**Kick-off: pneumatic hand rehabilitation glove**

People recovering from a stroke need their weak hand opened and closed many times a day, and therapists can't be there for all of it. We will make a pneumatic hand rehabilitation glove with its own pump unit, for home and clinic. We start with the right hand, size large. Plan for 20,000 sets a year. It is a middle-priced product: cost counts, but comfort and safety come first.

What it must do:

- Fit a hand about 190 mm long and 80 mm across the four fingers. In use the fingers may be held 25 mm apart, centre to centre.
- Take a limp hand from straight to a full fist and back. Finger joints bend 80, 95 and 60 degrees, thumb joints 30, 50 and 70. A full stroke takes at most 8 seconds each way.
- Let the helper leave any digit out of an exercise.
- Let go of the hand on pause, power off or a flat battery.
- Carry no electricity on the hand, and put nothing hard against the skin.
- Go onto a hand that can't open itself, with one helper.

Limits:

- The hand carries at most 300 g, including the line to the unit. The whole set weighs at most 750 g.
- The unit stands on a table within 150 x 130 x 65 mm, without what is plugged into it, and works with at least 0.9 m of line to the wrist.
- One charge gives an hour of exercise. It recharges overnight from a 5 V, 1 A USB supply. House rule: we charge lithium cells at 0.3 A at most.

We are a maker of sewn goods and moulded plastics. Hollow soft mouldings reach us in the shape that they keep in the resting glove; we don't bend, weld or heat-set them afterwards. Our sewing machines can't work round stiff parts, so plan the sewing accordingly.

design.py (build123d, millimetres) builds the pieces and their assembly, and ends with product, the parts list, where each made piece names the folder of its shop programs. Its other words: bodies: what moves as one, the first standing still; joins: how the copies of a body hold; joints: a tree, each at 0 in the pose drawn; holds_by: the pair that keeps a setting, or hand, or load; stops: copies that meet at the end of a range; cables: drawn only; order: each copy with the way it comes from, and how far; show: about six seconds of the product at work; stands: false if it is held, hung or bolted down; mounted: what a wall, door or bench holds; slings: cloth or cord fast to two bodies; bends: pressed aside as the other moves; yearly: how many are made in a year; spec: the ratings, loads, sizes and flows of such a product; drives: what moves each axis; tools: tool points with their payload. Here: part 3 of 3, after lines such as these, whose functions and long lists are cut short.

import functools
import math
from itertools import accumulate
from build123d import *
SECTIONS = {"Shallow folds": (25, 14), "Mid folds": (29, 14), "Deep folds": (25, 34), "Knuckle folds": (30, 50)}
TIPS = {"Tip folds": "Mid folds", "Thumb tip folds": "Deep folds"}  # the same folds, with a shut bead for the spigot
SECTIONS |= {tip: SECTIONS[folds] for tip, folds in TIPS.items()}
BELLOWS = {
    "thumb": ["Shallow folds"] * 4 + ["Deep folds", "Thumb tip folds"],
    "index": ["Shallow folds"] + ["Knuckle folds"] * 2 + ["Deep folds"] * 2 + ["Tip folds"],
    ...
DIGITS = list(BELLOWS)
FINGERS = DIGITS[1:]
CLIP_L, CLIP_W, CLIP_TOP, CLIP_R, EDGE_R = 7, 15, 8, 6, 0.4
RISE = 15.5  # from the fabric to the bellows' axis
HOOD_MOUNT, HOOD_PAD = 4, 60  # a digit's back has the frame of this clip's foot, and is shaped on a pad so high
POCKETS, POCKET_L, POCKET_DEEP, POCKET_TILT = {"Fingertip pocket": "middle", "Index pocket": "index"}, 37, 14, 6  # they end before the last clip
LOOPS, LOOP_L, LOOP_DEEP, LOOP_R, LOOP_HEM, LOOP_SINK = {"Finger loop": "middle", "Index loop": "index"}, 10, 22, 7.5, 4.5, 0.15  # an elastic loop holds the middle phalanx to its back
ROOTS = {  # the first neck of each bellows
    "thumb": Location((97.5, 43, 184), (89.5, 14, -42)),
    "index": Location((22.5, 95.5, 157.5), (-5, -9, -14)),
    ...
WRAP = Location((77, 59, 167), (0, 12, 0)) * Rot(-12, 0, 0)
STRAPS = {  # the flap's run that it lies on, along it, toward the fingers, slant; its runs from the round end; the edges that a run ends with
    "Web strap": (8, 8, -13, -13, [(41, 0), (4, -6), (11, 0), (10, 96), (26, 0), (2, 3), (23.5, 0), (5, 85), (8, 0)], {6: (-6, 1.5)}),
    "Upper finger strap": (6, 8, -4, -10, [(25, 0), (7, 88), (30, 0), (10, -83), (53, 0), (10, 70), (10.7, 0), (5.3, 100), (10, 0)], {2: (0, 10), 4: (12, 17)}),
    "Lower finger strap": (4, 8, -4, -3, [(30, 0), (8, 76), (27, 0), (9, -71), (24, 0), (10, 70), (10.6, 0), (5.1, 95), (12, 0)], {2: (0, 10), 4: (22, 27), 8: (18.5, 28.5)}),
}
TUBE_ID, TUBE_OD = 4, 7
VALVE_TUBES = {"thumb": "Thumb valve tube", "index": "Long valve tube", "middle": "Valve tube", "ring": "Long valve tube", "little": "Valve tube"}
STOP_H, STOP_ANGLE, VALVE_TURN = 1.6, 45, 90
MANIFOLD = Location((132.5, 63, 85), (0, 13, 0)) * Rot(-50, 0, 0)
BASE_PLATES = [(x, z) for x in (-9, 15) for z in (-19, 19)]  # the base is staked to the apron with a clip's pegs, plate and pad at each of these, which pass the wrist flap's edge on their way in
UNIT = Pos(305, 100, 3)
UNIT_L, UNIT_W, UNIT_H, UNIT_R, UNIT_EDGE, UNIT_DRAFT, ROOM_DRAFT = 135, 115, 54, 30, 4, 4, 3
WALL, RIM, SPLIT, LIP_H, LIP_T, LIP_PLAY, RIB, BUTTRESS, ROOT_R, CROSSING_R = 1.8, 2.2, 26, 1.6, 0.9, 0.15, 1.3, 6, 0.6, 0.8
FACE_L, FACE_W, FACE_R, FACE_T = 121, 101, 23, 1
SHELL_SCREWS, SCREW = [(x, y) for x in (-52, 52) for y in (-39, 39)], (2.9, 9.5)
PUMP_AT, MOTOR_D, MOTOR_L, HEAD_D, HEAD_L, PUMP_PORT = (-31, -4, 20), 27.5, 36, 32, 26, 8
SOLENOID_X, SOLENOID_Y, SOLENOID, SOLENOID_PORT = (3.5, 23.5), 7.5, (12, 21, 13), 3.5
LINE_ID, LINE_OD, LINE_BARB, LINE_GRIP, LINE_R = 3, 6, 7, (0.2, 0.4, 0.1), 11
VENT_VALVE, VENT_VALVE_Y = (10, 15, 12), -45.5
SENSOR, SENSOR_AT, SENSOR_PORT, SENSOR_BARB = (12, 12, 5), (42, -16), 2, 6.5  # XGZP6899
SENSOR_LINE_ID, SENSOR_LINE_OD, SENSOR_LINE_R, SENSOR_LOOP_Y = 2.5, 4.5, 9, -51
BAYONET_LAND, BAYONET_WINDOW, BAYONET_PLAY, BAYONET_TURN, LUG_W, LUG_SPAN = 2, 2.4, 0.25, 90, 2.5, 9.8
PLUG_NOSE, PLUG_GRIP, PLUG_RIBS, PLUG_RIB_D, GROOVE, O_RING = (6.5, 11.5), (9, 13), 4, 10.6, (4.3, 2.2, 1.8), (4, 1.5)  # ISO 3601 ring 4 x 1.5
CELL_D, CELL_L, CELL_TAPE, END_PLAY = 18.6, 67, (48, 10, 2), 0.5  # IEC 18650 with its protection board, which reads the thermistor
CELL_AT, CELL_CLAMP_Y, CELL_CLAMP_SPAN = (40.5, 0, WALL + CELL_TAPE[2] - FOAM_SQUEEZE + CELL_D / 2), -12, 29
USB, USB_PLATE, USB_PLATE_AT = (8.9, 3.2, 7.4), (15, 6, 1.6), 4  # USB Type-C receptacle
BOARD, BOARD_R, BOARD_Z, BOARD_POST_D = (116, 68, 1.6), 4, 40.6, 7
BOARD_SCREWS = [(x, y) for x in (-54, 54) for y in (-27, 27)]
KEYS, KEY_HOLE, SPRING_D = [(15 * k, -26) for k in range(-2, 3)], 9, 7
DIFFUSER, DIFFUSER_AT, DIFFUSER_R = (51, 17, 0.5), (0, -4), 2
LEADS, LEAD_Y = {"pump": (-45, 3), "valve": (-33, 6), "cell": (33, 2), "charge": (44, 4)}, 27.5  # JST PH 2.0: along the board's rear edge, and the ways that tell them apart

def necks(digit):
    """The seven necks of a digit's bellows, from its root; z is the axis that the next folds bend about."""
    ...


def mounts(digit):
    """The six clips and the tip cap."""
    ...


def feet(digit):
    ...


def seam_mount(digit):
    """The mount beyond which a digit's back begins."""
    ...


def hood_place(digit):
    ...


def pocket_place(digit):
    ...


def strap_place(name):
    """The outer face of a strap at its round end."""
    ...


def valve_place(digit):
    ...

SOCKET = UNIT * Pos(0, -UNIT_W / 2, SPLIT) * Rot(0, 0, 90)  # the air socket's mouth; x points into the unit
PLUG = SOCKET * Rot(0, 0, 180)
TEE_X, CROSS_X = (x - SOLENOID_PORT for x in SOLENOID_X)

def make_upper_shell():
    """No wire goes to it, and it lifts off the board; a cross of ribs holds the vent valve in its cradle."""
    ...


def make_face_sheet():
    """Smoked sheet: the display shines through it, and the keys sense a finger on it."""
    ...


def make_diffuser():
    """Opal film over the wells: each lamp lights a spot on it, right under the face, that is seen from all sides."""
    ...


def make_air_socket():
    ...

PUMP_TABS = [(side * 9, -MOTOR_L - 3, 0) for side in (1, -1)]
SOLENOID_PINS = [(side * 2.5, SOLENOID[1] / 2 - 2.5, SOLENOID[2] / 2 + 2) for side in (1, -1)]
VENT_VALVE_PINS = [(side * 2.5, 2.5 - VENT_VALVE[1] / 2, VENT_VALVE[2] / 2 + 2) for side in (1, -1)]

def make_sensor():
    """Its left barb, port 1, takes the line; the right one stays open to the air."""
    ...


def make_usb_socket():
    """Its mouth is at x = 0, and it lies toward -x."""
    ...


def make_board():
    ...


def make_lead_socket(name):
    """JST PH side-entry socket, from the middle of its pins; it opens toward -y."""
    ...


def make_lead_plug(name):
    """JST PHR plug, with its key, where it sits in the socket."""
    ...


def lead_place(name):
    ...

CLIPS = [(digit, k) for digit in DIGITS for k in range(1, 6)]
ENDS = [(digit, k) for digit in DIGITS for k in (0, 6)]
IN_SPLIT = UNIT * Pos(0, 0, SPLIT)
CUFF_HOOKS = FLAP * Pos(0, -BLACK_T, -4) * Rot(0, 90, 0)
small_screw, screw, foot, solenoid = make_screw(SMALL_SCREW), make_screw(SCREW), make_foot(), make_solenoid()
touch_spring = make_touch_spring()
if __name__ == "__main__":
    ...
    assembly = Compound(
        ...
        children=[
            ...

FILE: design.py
            SOCKET * make_air_socket(),  # Air socket-1
            IN_SPLIT * Pos(UNIT_L / 2, 0, 0) * make_usb_socket(),  # Charging socket-1
            UNIT * Pos(0, 0, BOARD_Z) * make_board(),  # Control board-1
            UNIT * Pos(*SENSOR_AT, BOARD_Z + BOARD[2]) * make_sensor(),  # Pressure sensor-1
            lead_place("pump") * make_lead_socket("pump"),  # Pump lead socket-1
            lead_place("pump") * make_lead_plug("pump"),  # Pump lead plug-1
            lead_place("valve") * make_lead_socket("valve"),  # Valve lead socket-1
            lead_place("valve") * make_lead_plug("valve"),  # Valve lead plug-1
            lead_place("cell") * make_lead_socket("cell"),  # Cell lead socket-1
            lead_place("cell") * make_lead_plug("cell"),  # Cell lead plug-1
            lead_place("charge") * make_lead_socket("charge"),  # Charge lead socket-1
            lead_place("charge") * make_lead_plug("charge"),  # Charge lead plug-1
            *[UNIT * Pos(x, y, BOARD_Z + BOARD[2]) * touch_spring for x, y in KEYS],  # Touch spring
            *[UNIT * Pos(x, y, BOARD_Z + BOARD[2]) * screw for x, y in BOARD_SCREWS],  # Screw
            UNIT * make_upper_shell(),  # Upper shell-1
            *[UNIT * Pos(x, y, SPLIT - WALL) * Rot(180, 0, 0) * screw for x, y in SHELL_SCREWS],  # Screw
            UNIT * Pos(*DIFFUSER_AT, UNIT_H - FACE_T - DIFFUSER[2]) * make_diffuser(),  # Diffuser-1
            UNIT * Pos(0, 0, UNIT_H - FACE_T) * make_face_sheet(),  # Face-1
            *[UNIT * Pos(x, y, 0) * foot for x, y in SHELL_SCREWS],  # Foot
        ]
    )


# Names of the copies


def section_of(digit, k):
    name = BELLOWS[digit][k]
    return f"{name}-{[(d, i) for d in DIGITS for i, n in enumerate(BELLOWS[d]) if n == name].index((digit, k)) + 1}"


def mount_of(digit, k):
    return each("Tip cap" if k else "Root clip", digit) if (digit, k) in ENDS else f"Clip-{CLIPS.index((digit, k)) + 1}"


def plate_of(digit, k):
    return f"End plate-{ENDS.index((digit, k)) + 1}" if (digit, k) in ENDS else f"Backing plate-{CLIPS.index((digit, k)) + 1}"


def pad_of(digit, k):
    return plate_of(digit, k).replace("End plate", "End pad").replace("Backing plate", "Plate pad")


def each(piece, digit):
    return f"{piece}-{DIGITS.index(digit) + 1}"


def cloth(piece, digit):
    return {"middle": f"Long {piece}-1", "ring": f"Long {piece}-2"}.get(digit, f"{digit.title()} {piece}-1")


def pocket_of(digit):
    return {"thumb": "Thumb sleeve-1", "index": "Index pocket-1"}.get(digit, f"Fingertip pocket-{DIGITS.index(digit) - 1}")


def loop_of(digit):
    return "Index loop-1" if digit == "index" else f"Finger loop-{FINGERS.index(digit)}"


def valve_tube_of(digit):
    return f"{VALVE_TUBES[digit]}-{[d for d in DIGITS if VALVE_TUBES[d] == VALVE_TUBES[digit]].index(digit) + 1}"


def root_cloth(digit):
    return "Palm-1" if digit == "thumb" else cloth("tongue", digit)


def numbered(piece, first, last):
    return [f"{piece}-{k}" for k in range(first, last + 1)]


# Axes. The glove has no pins, and one chamber curls a whole digit as far as the hand inside lets each joint go.
CURL = {digit: 150 if digit == "thumb" else 235 for digit in DIGITS}
HINGE_DEPTH = RISE + 0.2  # from the bellows' axis into the fabric
AXIS_TILTS = {"index": (-7, -4.5), "middle": (-12.5, -3.5), "ring": (-12.5, -4), "little": (-27.5, -11.5)}  # the fingers move side by side, and their bellows cross over to them from the arch of the hand
THUMB_OPENS = 14
PRESSURE, VACUUM, RELIEF = 0.12, 0.08, 0.14  # N/mm2: the highest level that the sensor holds either way, and the pump's relief valve
STROKE_SECONDS = 7  # from -80 to +120 kPa the digits take 0.3 litres of free air, and the pump's flow falls as the pressure rises; a limp hand closes in 3
FOLD_AREA = 164  # effective, less than that of the mean diameter since the flanks bulge
FOLD_TORQUES = {  # N m about the hinge, for walls of 35 N/mm2: the push of 120 kPa at rest, what each degree of further curl takes of it, and the folds' spring on the straight digit
    "Shallow folds": (0.275, 0.012, 0.06),
    "Mid folds": (0.265, 0.011, 0.07),
    "Deep folds": (0.24, 0.009, 0.09),
    "Knuckle folds": (0.185, 0.008, 0.11),
}


def air_torque(pressure):
    """N m about a hinge of the straight digit, without the folds' spring. The wearer's joints lie 25 mm from the bellows' axis, where the same push gives 1.6 times as much."""
    return pressure * FOLD_AREA * HINGE_DEPTH / 1000


def net_torque(name, further):
    """The least that is left for the hand anywhere in the range, after the folds' own spring: under pressure in the tight fist, or under vacuum on the straight digit."""
    push, loss, spring = FOLD_TORQUES[TIPS.get(name, name)]
    return math.floor(100 * min(push - loss * further, air_torque(VACUUM) - spring)) / 100


def open_length(name):
    """A group of folds on the straight digit; its walls would close up at about 7."""
    length, bend = SECTIONS[name]
    return 2 * (length / math.radians(bend) - HINGE_DEPTH) * math.tan(math.radians(bend / 2))


def link(digit, k):
    """The body that carries a digit's mount k."""
    return "hand" if k < 2 else f"{digit} tip" if k == 6 else f"{digit} link {k - 1}"


def axes(digit):
    """Each hinge's name, its group of folds, the bend that they rest at, and how much further they curl."""
    bends = [SECTIONS[name][1] for name in BELLOWS[digit][1:]]
    return [(f"{digit} curl {k}", k, bend, (CURL[digit] - sum(bends)) / len(bends)) for k, bend in enumerate(bends, 1)]


def hinge(digit, name, k, bend, further):
    pivot = necks(digit)[k] * Pos(-(CLIP_L + open_length(BELLOWS[digit][k])) / 2, -HINGE_DEPTH, 0)
    axis = (ROOTS[digit] if digit == "thumb" else Rot(*AXIS_TILTS[digit], 0)).z_axis.direction
    return {"name": name, "type": "hinge", "on": link(digit, k), "moves": link(digit, k + 1), "at": pivot.position, "axis": axis, "range": [-bend, further], "flexes": section_of(digit, k)}


bodies = {"hand": ["Hand back-1"]}
joins = []
for digit in DIGITS:
    for k in range(2, 7):
        bodies[link(digit, k)] = [mount_of(digit, k), plate_of(digit, k), pad_of(digit, k), section_of(digit, k - 1)]
    bodies[link(digit, 6)] += [cloth("back", digit), cloth("seam", digit), pocket_of(digit)]
    bodies[link(digit, seam_mount(digit) + 1)].append(cloth("stay", digit))
    bodies[link(digit, seam_mount(digit))].append(root_cloth(digit))
    bodies[f"{digit} cock"] = [each("Valve cock", digit)]
    joins += [[mount_of(digit, k), plate_of(digit, k), "stake"] for k in range(7)]
    joins += [[pad_of(digit, k), plate_of(digit, k), "glue"] for k in range(7)]
    joins += [[section_of(digit, min(k, 5)), mount_of(digit, k), "snap"] for k in range(7)]  # a clip holds a neck, and the spigot that is shut in by it
    joins += [[cloth("back", digit), other, "sew"] for other in (root_cloth(digit), cloth("stay", digit), cloth("seam", digit), pocket_of(digit))]
    joins += [[root_cloth(digit), "Hand back-1", "sew"], [each("Inlet nipple", digit), section_of(digit, 0), "press"], [each("Valve liner", digit), each("Valve body", digit), "press"]]
    joins += [[valve_tube_of(digit), each(piece, digit), "press"] for piece in ("Inlet nipple", "Valve body")]
    joins += [[f"{digit.title()} tube-1", other, "press"] for other in (each("Valve body", digit), "Gallery plug-1" if digit == "thumb" else "Distributor-1")]
for digit in FINGERS:
    bodies[link(digit, HOOD_MOUNT)].append(loop_of(digit))
    bodies[link(digit, seam_mount(digit))].append(cloth("tongue seam", digit))
    joins += [[loop_of(digit), cloth("stay", digit), "sew"], [cloth("tongue seam", digit), root_cloth(digit), "sew"]]
SEWN = {
    "Hand back-1": ["Back binding-1", "Wrist binding-1", "Wrist flap-1", "Apron-1", *(f"{name}-1" for name in STRAPS)],
    "Palm-1": ["Gusset binding-1", "Wrist binding-1"],
    "Wrist flap-1": ["Flap binding-1", "Cuff hooks-1"],
    "Web strap-1": ["Wide hooks-1", "Wide box stitch-1"],
    "Upper finger strap-1": ["Narrow hooks-1", "Narrow box stitch-1"],
    "Lower finger strap-1": ["Narrow hooks-2", "Narrow box stitch-2"],
}
PUSHED_ON = {
    "Hose-1": ["Distributor-1", "Hose plug-1"],
    "Inlet line-1": ["Pump-1", "Solenoid-1"],
    "Outlet line-1": ["Pump-1", "Solenoid-2"],
    "Suction line-1": ["Solenoid-1", "Tee-1"],
    "Pressure line-1": ["Solenoid-2", "Cross-1"],
    "Link line-1": ["Tee-1", "Cross-1"],
    "Vent line-1": ["Cross-1", "Vent valve-1"],
    "Sensor line-1": ["Cross-1", "Pressure sensor-1"],
    "Socket line-1": ["Tee-1", "Air socket-1"],
}
joins += [[a, b, how] for pairs, how in ((SEWN, "sew"), (PUSHED_ON, "press")) for a, others in pairs.items() for b in others]
joins += [["Gallery plug-1", "Distributor-1", "weld"], ["Face-1", "Upper shell-1", "glue"], ["Diffuser-1", "Face-1", "glue"], ["Pump sleeve-1", "Pump-1", "glue"]]
joins += [["Cell tape-1", other, "glue"] for other in ("Lower shell-1", "Cell-1")] + [[copy, "Lower shell-1", "glue"] for copy in numbered("Foot", 1, 4)]
joins += [["Crimp ring-1", "Hose-1", "crimp"], ["Hose plug-1", "Air socket-1", "snap"]]
BASE_BACKING, BASE_PADS = (numbered(piece, len(CLIPS) + 1, len(CLIPS) + len(BASE_PLATES)) for piece in ("Backing plate", "Plate pad"))
joins += [["Manifold base-1", plate, "stake"] for plate in BASE_BACKING] + [[pad, plate, "glue"] for pad, plate in zip(BASE_PADS, BASE_BACKING)]
LEAD_SOCKETS, LEAD_PLUGS = ([f"{name.title()} lead {part}-1" for name in LEADS] for part in ("socket", "plug"))
ON_BOARD = [*LEAD_SOCKETS, *numbered("Touch spring", 1, len(KEYS)), "Pressure sensor-1"]
joins += [[copy, "Control board-1", "solder"] for copy in ON_BOARD]
joins += [[plug, socket, "press"] for plug, socket in zip(LEAD_PLUGS, LEAD_SOCKETS)]


def put(copies, way, travel):
    return {"put": [copies] if isinstance(copies, str) else copies, "from": way, "travel": travel}


def laid(copy):
    return {"put": [copy], "in_place": "threaded"}


def way(place, x, y, z):
    return (place * Pos(x, y, z)).position - place.position


def sewing_steps(digit):
    """A digit is sewn, and sewn to the wrap, while nothing stiff is on it; a post-bed glove machine sews on its pocket and loop."""
    thumb, under = digit == "thumb", way(hood_place(digit), 0, -1, 0)
    fabric = [{"put": [cloth("back", digit)]}, put(cloth("stay", digit), way(feet(digit)[5], 0, -1, 0), 30), put(pocket_of(digit), under if thumb else way(pocket_place(digit), 0, 1, 0), 8)]
    if not thumb:
        fabric += [put(loop_of(digit), under, 4), put(root_cloth(digit), way(feet(digit)[3], 1, 0, 0), 5), laid(cloth("tongue seam", digit))]
    return [{"group": f"{digit} fabric", "steps": [*fabric, laid(cloth("seam", digit))]}, put(f"@{digit} fabric", way(necks(digit)[1 + thumb], -1, 0, 0), 110)]


def mounting_steps(digit):
    """Mounts go on from outside; their plates go on from inside, and are staked and padded.
    A cranked horn takes the fingertip's plate in through the pocket's mouth, and stakes it there."""
    steps = []
    for k, foot in reversed(list(enumerate(feet(digit)))):
        steps.append(put(mount_of(digit, k), way(foot, 0, 1, 0), 6))
        for copy in (plate_of(digit, k), pad_of(digit, k)):
            in_pocket = k == 6 and digit in FINGERS
            steps.append({"put": [copy], "path": [way(foot, 0, -2.6 if copy == plate_of(digit, k) else -1, 0), way(foot, 37, -9, 0)]} if in_pocket else put(copy, way(foot, 0, -1, 0), 6))
    return steps


def bellows_steps(digit):
    """The bellows is plugged together, snaps in from the side, and is tested for leaks."""
    bellows = [{"put": [each("Inlet nipple", digit)]}, *(put(section_of(digit, k), way(necks(digit)[k], -1, 0, 0), 12) for k in range(6))]
    return [{"group": f"{digit} bellows", "steps": bellows}, put(f"@{digit} bellows", way(mounts(digit)[2], 0, 0, 1), 20)]


def valve_steps(digit):
    return [
        laid(valve_tube_of(digit)),
        {"group": f"{digit} valve", "steps": [{"put": [each("Valve body", digit)]}, *(put(each(piece, digit), way(valve_place(digit), 0, 1, 0), 15) for piece in ("Valve liner", "Valve cock"))]},
        put(f"@{digit} valve", way(valve_place(digit), 1, 0, 0), 10),
    ]


UP, DOWN, FRONT, REAR, RIGHT = [0, 0, 1], [0, 0, -1], [0, -1, 0], [0, 1, 0], [1, 0, 0]
order = [
    {"put": ["Hand back-1"]},
    laid("Back binding-1"),
    *[step for digit in FINGERS[::-1] for step in sewing_steps(digit)],
    put("Palm-1", way(WRAP, 0, -1, 0), 40),
    *sewing_steps("thumb"),
    laid("Wrist binding-1"),
    laid("Gusset binding-1"),
    {"group": "flap", "steps": [{"put": ["Wrist flap-1"]}, laid("Flap binding-1"), put("Cuff hooks-1", way(CUFF_HOOKS, 0, -1, 0), 5)]},
    put("@flap", way(CUFF_HOOKS, 0, 1, 0), 60),
    *[step for name, hooks, stitch in ((n, *SEWN[f"{n}-1"]) for n in STRAPS) for step in (put(hooks, way(strap_place(name), 0, 1, 0), 10), laid(f"{name}-1"), laid(stitch))],
    put("Apron-1", way(MANIFOLD, 0, 1, 0), 30),  # the last seam, before anything stiff goes on
    *[step for digit in DIGITS[::-1] for step in mounting_steps(digit) + bellows_steps(digit)],
    *[step for digit in DIGITS for step in valve_steps(digit)],
    put("Manifold base-1", way(MANIFOLD, 0, 1, 0), 6),
    put(BASE_BACKING, way(MANIFOLD, 0, -1, 0), 6),
    put(BASE_PADS, way(MANIFOLD, 0, -1, 0), 6),
    {"group": "distributor", "steps": [{"put": ["Distributor-1"]}, put("Gallery plug-1", way(MANIFOLD, 0, 0, 1), 6)]},
    put("@distributor", way(MANIFOLD, 0, 1, 0), 10),
    *[laid(f"{digit.title()} tube-1") for digit in DIGITS],
    laid("Hose-1"),
    {"put": ["Crimp ring-1"], "along": "Hose-1"},
    put("Manifold cover-1", way(MANIFOLD, 0, 1, 0), 20),
    put(numbered("Manifold screw", 1, 2), way(MANIFOLD, 0, -1, 0), 10),
    {
        "group": "pump unit",
        "steps": [
            {"put": ["Lower shell-1"]},
            {
                "group": "air circuit",  # plumbed on the bench, where every barb goes endwise into its tube, and then laid into the cradles as one
                "steps": [
                    {"put": ["Tee-1"]},
                    put("Link line-1", RIGHT, 10),
                    put("Cross-1", RIGHT, 10),
                    put(["Suction line-1", "Pressure line-1"], REAR, 10),
                    put(["Socket line-1", "Vent line-1"], FRONT, 10),
                    put(numbered("Solenoid", 1, 2), REAR, 10),
                    put(["Air socket-1", "Vent valve-1"], FRONT, 10),
                    put("Sensor line-1", RIGHT, 10),
                    *[put(f"{name} line-1", REAR, 10) for name in ("Inlet", "Outlet")],
                    {"group": "pump", "steps": [{"put": ["Pump-1"]}, {"put": ["Pump sleeve-1"], "in_place": "wound"}]},
                    put("@pump", FRONT, 10),
                ],
            },
            put("Cell tape-1", UP, 45),
            put("Cell-1", UP, 45),
            put("Cell clamp-1", UP, 35),
            put(numbered("Screw", 3, 4), UP, 40),
            put("@air circuit", UP, 45),
            put(["Pump clamp-1", "Valve bar-1"], UP, 35),
            put([*numbered("Screw", 1, 2), "Screw-5"], UP, 40),
            put("Charging socket-1", UP, 20),
            {"group": "board", "steps": [{"put": ["Control board-1"]}, put(ON_BOARD, UP, 10)]},
            {"put": ["@board"], "path": [[0, 13, 0], [0, 0, 15]]},  # it slides forward on its posts, and the sensor's barb into its tube
            put(numbered("Screw", 6, 9), UP, 15),
            put(LEAD_PLUGS, REAR, 8),
            {"group": "lid", "steps": [{"put": ["Upper shell-1"]}, put("Diffuser-1", UP, 5), put("Face-1", UP, 5)]},
            put("@lid", UP, 30),
            put(numbered("Screw", 10, 13), DOWN, 40),
            put(numbered("Foot", 1, 4), DOWN, 5),
            {"group": "plug", "steps": [{"put": ["Hose plug-1"]}, put("Plug ring-1", [0, 1, 0], 6)]},
            {**put("@plug", [0, -1, 0], 15), "turn": {"at": SOCKET.position, "axis": [0, 1, 0], "angle": -BAYONET_TURN}},
        ],
    },
    put("@pump unit", [0, 1, 0], 12),
]


def made(name, material, finish, **more):
    return {name: {"folder": name.lower().replace(" ", "_"), "material": material, "finish": finish, **more}}


def bought(name, what, finish, **more):
    return {name: {"bought": what, "finish": finish, **more}}


BLUE, BLACK, THREAD = "#1535b5 fabric", "#161616 fabric", "#5f7fe8 fabric"
PIECES = [
    *(made(name, "LDPE", "#202022 plastic", flexible=True) for name in SECTIONS),  # a soft blow-moulding polyethylene, a plastomer of 87 Shore A
    *(made(name, "PC-ABS", "#141416 plastic", set=True) for name in ("Root clip", "Clip", "Tip cap")),
    *(made(name, "PC-ABS", "#141416 plastic") for name in ("Backing plate", "End plate")),
    made("Manifold base", "ABS", "#141416 plastic", set=True),
    *(made(name, "ABS", "#141416 plastic") for name in ("Manifold cover", "Distributor", "Gallery plug", "Hose plug")),
    *(made(name, "fabric", BLACK) for name in ("Hand back", "Palm", "Apron", "Wrist flap", "Cuff hooks", "Wide hooks", "Narrow hooks")),  # loop-faced neoprene and nylon hook tape
    *(made(name, "fabric", BLUE) for name in (*STRAPS, "Thumb back", "Thumb sleeve", "Index back", "Long back", "Little back", "Index tongue", "Long tongue", "Little tongue", *POCKETS)),  # knit-faced neoprene
    *(made(name, "fabric", BLUE) for name in LOOPS),  # woven elastic tape
    *(made(f"{name} stay", "fabric", BLUE) for name in ("Thumb", "Index", "Long", "Little")),  # woven nylon
    made("Inlet nipple", "TPU", "#141416 plastic"),  # 55 Shore D
    made("Valve liner", "silicone", "white rubber"),
    *(made(name, "PC-ABS", "white plastic") for name in ("Lower shell", "Upper shell", "Pump clamp", "Cell clamp", "Valve bar")),
    *(made(name, "acetal (POM)", "white plastic") for name in ("Valve body", "Valve cock", "Air socket")),
    made("Face", "PC", "#101014 plastic"),
    made("Diffuser", "PC", "white plastic"),
    *(made(name, "foam", "black foam") for name in ("Plate pad", "End pad", "Pump sleeve", "Cell tape")),
    made("Control board", "FR4", "green plastic"),
    *(bought(name, "binding tape 7 mm, cut to length", "#242424 fabric", material="fabric") for name in ("Wrist binding", "Gusset binding", "Flap binding", "Back binding")),
    *(bought(f"{name} seam", "polyester thread, overlocked", THREAD, material="fabric") for name in ("Thumb", "Index", "Long", "Little", "Index tongue", "Long tongue", "Little tongue")),
    *(bought(f"{name} box stitch", "polyester thread, lockstitched", "#10288c fabric", material="fabric") for name in ("Wide", "Narrow")),
    *(bought(f"{name} tube", "silicone tube 4 x 7, cut to length", "black rubber", material="silicone", tube=TUBE_OD) for name in ("Valve", "Long valve", "Thumb valve", *map(str.title, DIGITS))),
    bought("Hose", "EPDM hose 4 x 7, cut to length", "black rubber", material="rubber EPDM", tube=TUBE_OD),
    *(bought(f"{name} line", "silicone tube 3 x 6, cut to length", "#d8d8d0 rubber", material="silicone", tube=LINE_OD) for name in ("Inlet", "Outlet", "Suction", "Pressure", "Link", "Vent", "Socket")),
    bought("Sensor line", "silicone tube 2.5 x 4.5, cut to length", "#d8d8d0 rubber", material="silicone", tube=SENSOR_LINE_OD),
    bought("Crimp ring", "crimp ring for 7 mm hose", "stainless steel", material="stainless steel 304"),
    bought("Tee", "barbed tee for 3 mm tube", "white plastic", material="PP"),
    bought("Cross", "barbed cross for 3 mm tube, one branch 2.5 mm", "white plastic", material="PP"),
    bought("Pump", "diaphragm air pump 3.7 V 5.5 W, 4 l/min, +150 and -85 kPa at no flow, with relief valve 140 kPa", "zinc steel", grams=120),
    bought("Vent valve", "2/2 solenoid air valve, normally open, 3.7 V 0.4 W", "zinc steel", grams=8),
    bought("Pressure sensor", "pressure sensor XGZP6899A, -100 to +200 kPa, 3.0 V type", "black plastic", grams=1),
    bought("Solenoid", "3/2 solenoid air valve 3.7 V 0.9 W", "zinc steel", grams=16),
    bought("Cell", "lithium cell 18650 3.7 V 2600 mAh with protection and thermistor", "#2a62c8 plastic", grams=48),
    bought("Charging socket", "USB-C charging socket 5 V 1 A with CC resistors", "nickel", grams=1),
    *(bought(f"{name.title()} lead socket", f"JST S{ways}B-PH-K socket", "white plastic", material="PA6") for name, (_, ways) in LEADS.items()),
    *(bought(f"{name.title()} lead plug", f"JST PHR-{ways} plug", "white plastic", material="PA6") for name, (_, ways) in LEADS.items()),
    bought("Touch spring", "touch-key spring 7 x 13, fitted 10.8", "nickel", grams=0.2),
    {"Plug ring": {"bought": "ORING 4x1.5"}, "Foot": {"bought": "FOOT 10x3"}, "Screw": {"bought": "TAPPING 2.9x9.5"}, "Manifold screw": {"bought": "TAPPING 2.2x6.5"}},
]


def lead(name, first, terminals, *bends):
    """Two wires from a plug's ways, counted from the first, to a part's terminals; the bends and terminals are in the unit's frame."""
    wires = []
    for side, terminal, colour in zip((-1, 1), terminals, ("red", "black")):
        across = 2 * first + side - LEADS[name][1]
        points = [(lead_place(name) * Pos(across, y, z)).position for y, z in ((-8.1, 2.4), (-12, 0.5), (-13, -3.5))]
        points += [(UNIT * Pos(x + side * 0.7, y + side * 0.7, z)).position for x, y, z in bends] + [(UNIT * Pos(*terminal)).position]
        wires.append({"d": 1.1, "finish": f"{colour} plastic", "through": [["hand", point] for point in points]})
    return wires


def pose(fraction, digits=DIGITS):
    return {name: -fraction * (min(bend, THUMB_OPENS) if digit == "thumb" else bend) for digit in digits for name, _, bend, _ in axes(digit)}


def air_at(place, x):
    return (place * Pos(x, 0, 0)).position


# Supply: USB 5 V 1 A, lead "charge", to the charger, which fills the cell overnight with 0.29 A, the most that the shop allows; the unit works from the cell, as such units do.
# The cell's 3.7 V rail, lead "cell", bears 2.5 A behind a resettable fuse. The power key's own chip switches it at Q5, and so cuts every drive whatever the controller does.
# That chip has a 2.5 V regulator of its own, U6, behind a diode and a reservoir. The controller, the lamps and the pressure sensor have 3.0 V, 30 mA, from U7.
# Pump 1.5 A: transistor Q1, lead "pump". Outlet and inlet solenoid, 0.25 A, one at a time, and vent valve, 0.1 A: Q2 to Q4, lead "valve".
# Inlet solenoid on: the pump fills the glove and it closes. Outlet solenoid on: the pump empties it and it opens.
# The vent valve is shut only while its coil is on, so pause, power off or a flat cell frees the hand from pressure and vacuum alike.
# The pressure sensor on the board reads the glove's line; the controller stops each stroke at the pressure of the level that is set, 40 to 120 kPa.
# The other four touch keys go to the controller's inputs. The glove has no wire.
product = {
    "name": "Pneumatic hand rehabilitation glove with pump unit",
    "yearly": 20000,
    "pieces": {name: piece for entry in PIECES for name, piece in entry.items()},
    "bodies": bodies,
    "joins": joins,
    "joints": [
        *(hinge(digit, *axis) for digit in DIGITS for axis in axes(digit)),
        *(
            {"name": f"{digit} valve", "type": "hinge", "on": "hand", "moves": f"{digit} cock", "at": valve_place(digit).position, "axis": valve_place(digit).y_axis.direction, "range": [0, VALVE_TURN], "holds_by": [each("Valve cock", digit), each("Valve liner", digit)]}
            for digit in DIGITS
        ),
    ],
    "stops": [{"joint": f"{digit} valve", "at": at, "between": [each("Valve cock", digit), each("Valve body", digit)]} for digit in DIGITS for at in (0, VALVE_TURN)],
    "drives": [
        {"joint": name, "by": [mount_of(digit, k), section_of(digit, k)], "rated": net_torque(BELLOWS[digit][k], further), "peak": round(air_torque(RELIEF), 2), "speed": (bend + further) / STROKE_SECONDS}
        for digit in DIGITS
        for name, k, bend, further in axes(digit)
    ],
    "slings": [  # each strip bends at all of its clips
        *([root_cloth(digit), "hand", link(digit, seam_mount(digit))] for digit in DIGITS),
        *([cloth("tongue seam", digit), "hand", link(digit, seam_mount(digit))] for digit in FINGERS),
        *([cloth(piece, digit), link(digit, seam_mount(digit)), link(digit, 6)] for digit in DIGITS for piece in ("back", "seam")),
        *([cloth("stay", digit), link(digit, seam_mount(digit) + 1), link(digit, 6)] for digit in DIGITS),
    ],
    "bends": [  # the fabric bends at the clips that pin it as the digit curls
        *([root_cloth(digit), mount_of(digit, 2)] for digit in FINGERS),
        *([cloth("back", digit), mount_of(digit, k)] for digit in DIGITS for k in range(seam_mount(digit) + 1, 6)),
        *([cloth("stay", digit), pin(digit, k)] for digit in DIGITS for k in range(seam_mount(digit) + 1, 6) for pin in (mount_of, plate_of)),
    ],
    "tools": [{"on": mount_of(digit, 6), "at": feet(digit)[6].position, "payload_kg": 0.3} for digit in DIGITS],  # none is rated: a stiff finger, estimated
    "cables": [  # all run under the board, and are plugged in from behind once the board is on its posts
        *lead("pump", 1, [Vector(PUMP_AT) + Vector(tab) for tab in PUMP_TABS], (-46, 37, 33), (-48.5, 27, 31), (-50, 0, 31), (-47, -26, 32), (-42, -42, 33), (-32, -49, 29)),
        *lead("valve", 1, [Vector(SOLENOID_X[1], SOLENOID_Y, SPLIT) + Vector(pin) for pin in SOLENOID_PINS], (-22, 44, 36), (12, 42, 35), (22, 32, 36), (23.5, 21, 38)),
        *lead("valve", 3, [Vector(SOLENOID_X[0], SOLENOID_Y, SPLIT) + Vector(pin) for pin in SOLENOID_PINS], (-28, 39, 34), (-6, 36, 34), (2, 29, 36), (3.5, 21, 38)),
        *lead("valve", 5, [Vector(CROSS_X, VENT_VALVE_Y, SPLIT) + Vector(pin) for pin in VENT_VALVE_PINS], (-33, 34, 33), (-14, 28, 33), (-9, 14, 33), (-7, -24, 33), (10, -37, 35), (14, -48, 38)),
        *lead("cell", 1, [Vector(CELL_AT) + Vector(side * 2, CELL_L / 2, 4) for side in (1, -1)], (36, 43, 30), (40, 41, 20)),
        *lead("charge", 1, [(UNIT_L / 2 - USB[2], side * 1.5, SPLIT) for side in (1, -1)], (45, 36, 32), (46, 20, 28), (49, 5, 27), (55, 0, 26)),
    ],
    "order": order,
    "show": [
        *({"move": pose(fraction), "seconds": 1.8} for fraction in (1, 0)),
        {"move": {f"{digit} valve": VALVE_TURN for digit in FINGERS[1:]}, "seconds": 0.5},
        {"move": pose(0.7, DIGITS[:2]), "seconds": 1.2},
        {"move": pose(0), "seconds": 1.2},
    ],
    "stands": False,
    "mounted": ["Hand back-1"],  # worn on a hand, while the pump unit stands on a table
    "spec": {
        "grams": 596,
        "volts": 3.7,
        "watts": 7,
        "loads": [{"in": copy, "bar": 10 * RELIEF} for copy in ("Distributor-1", "Hose-1", "Air socket-1")],
        "flows": [
            {"of": "air", "bar": 10 * PRESSURE, "in": air_at(PLUG, -PLUG_NOSE[1] + 1), "out": air_at(necks(digit)[6], 0), "open": {f"{digit} valve": 0}, "shut": {f"{digit} valve": VALVE_TURN}, "bore": 1.8}
            for digit in DIGITS
        ],
    },
}
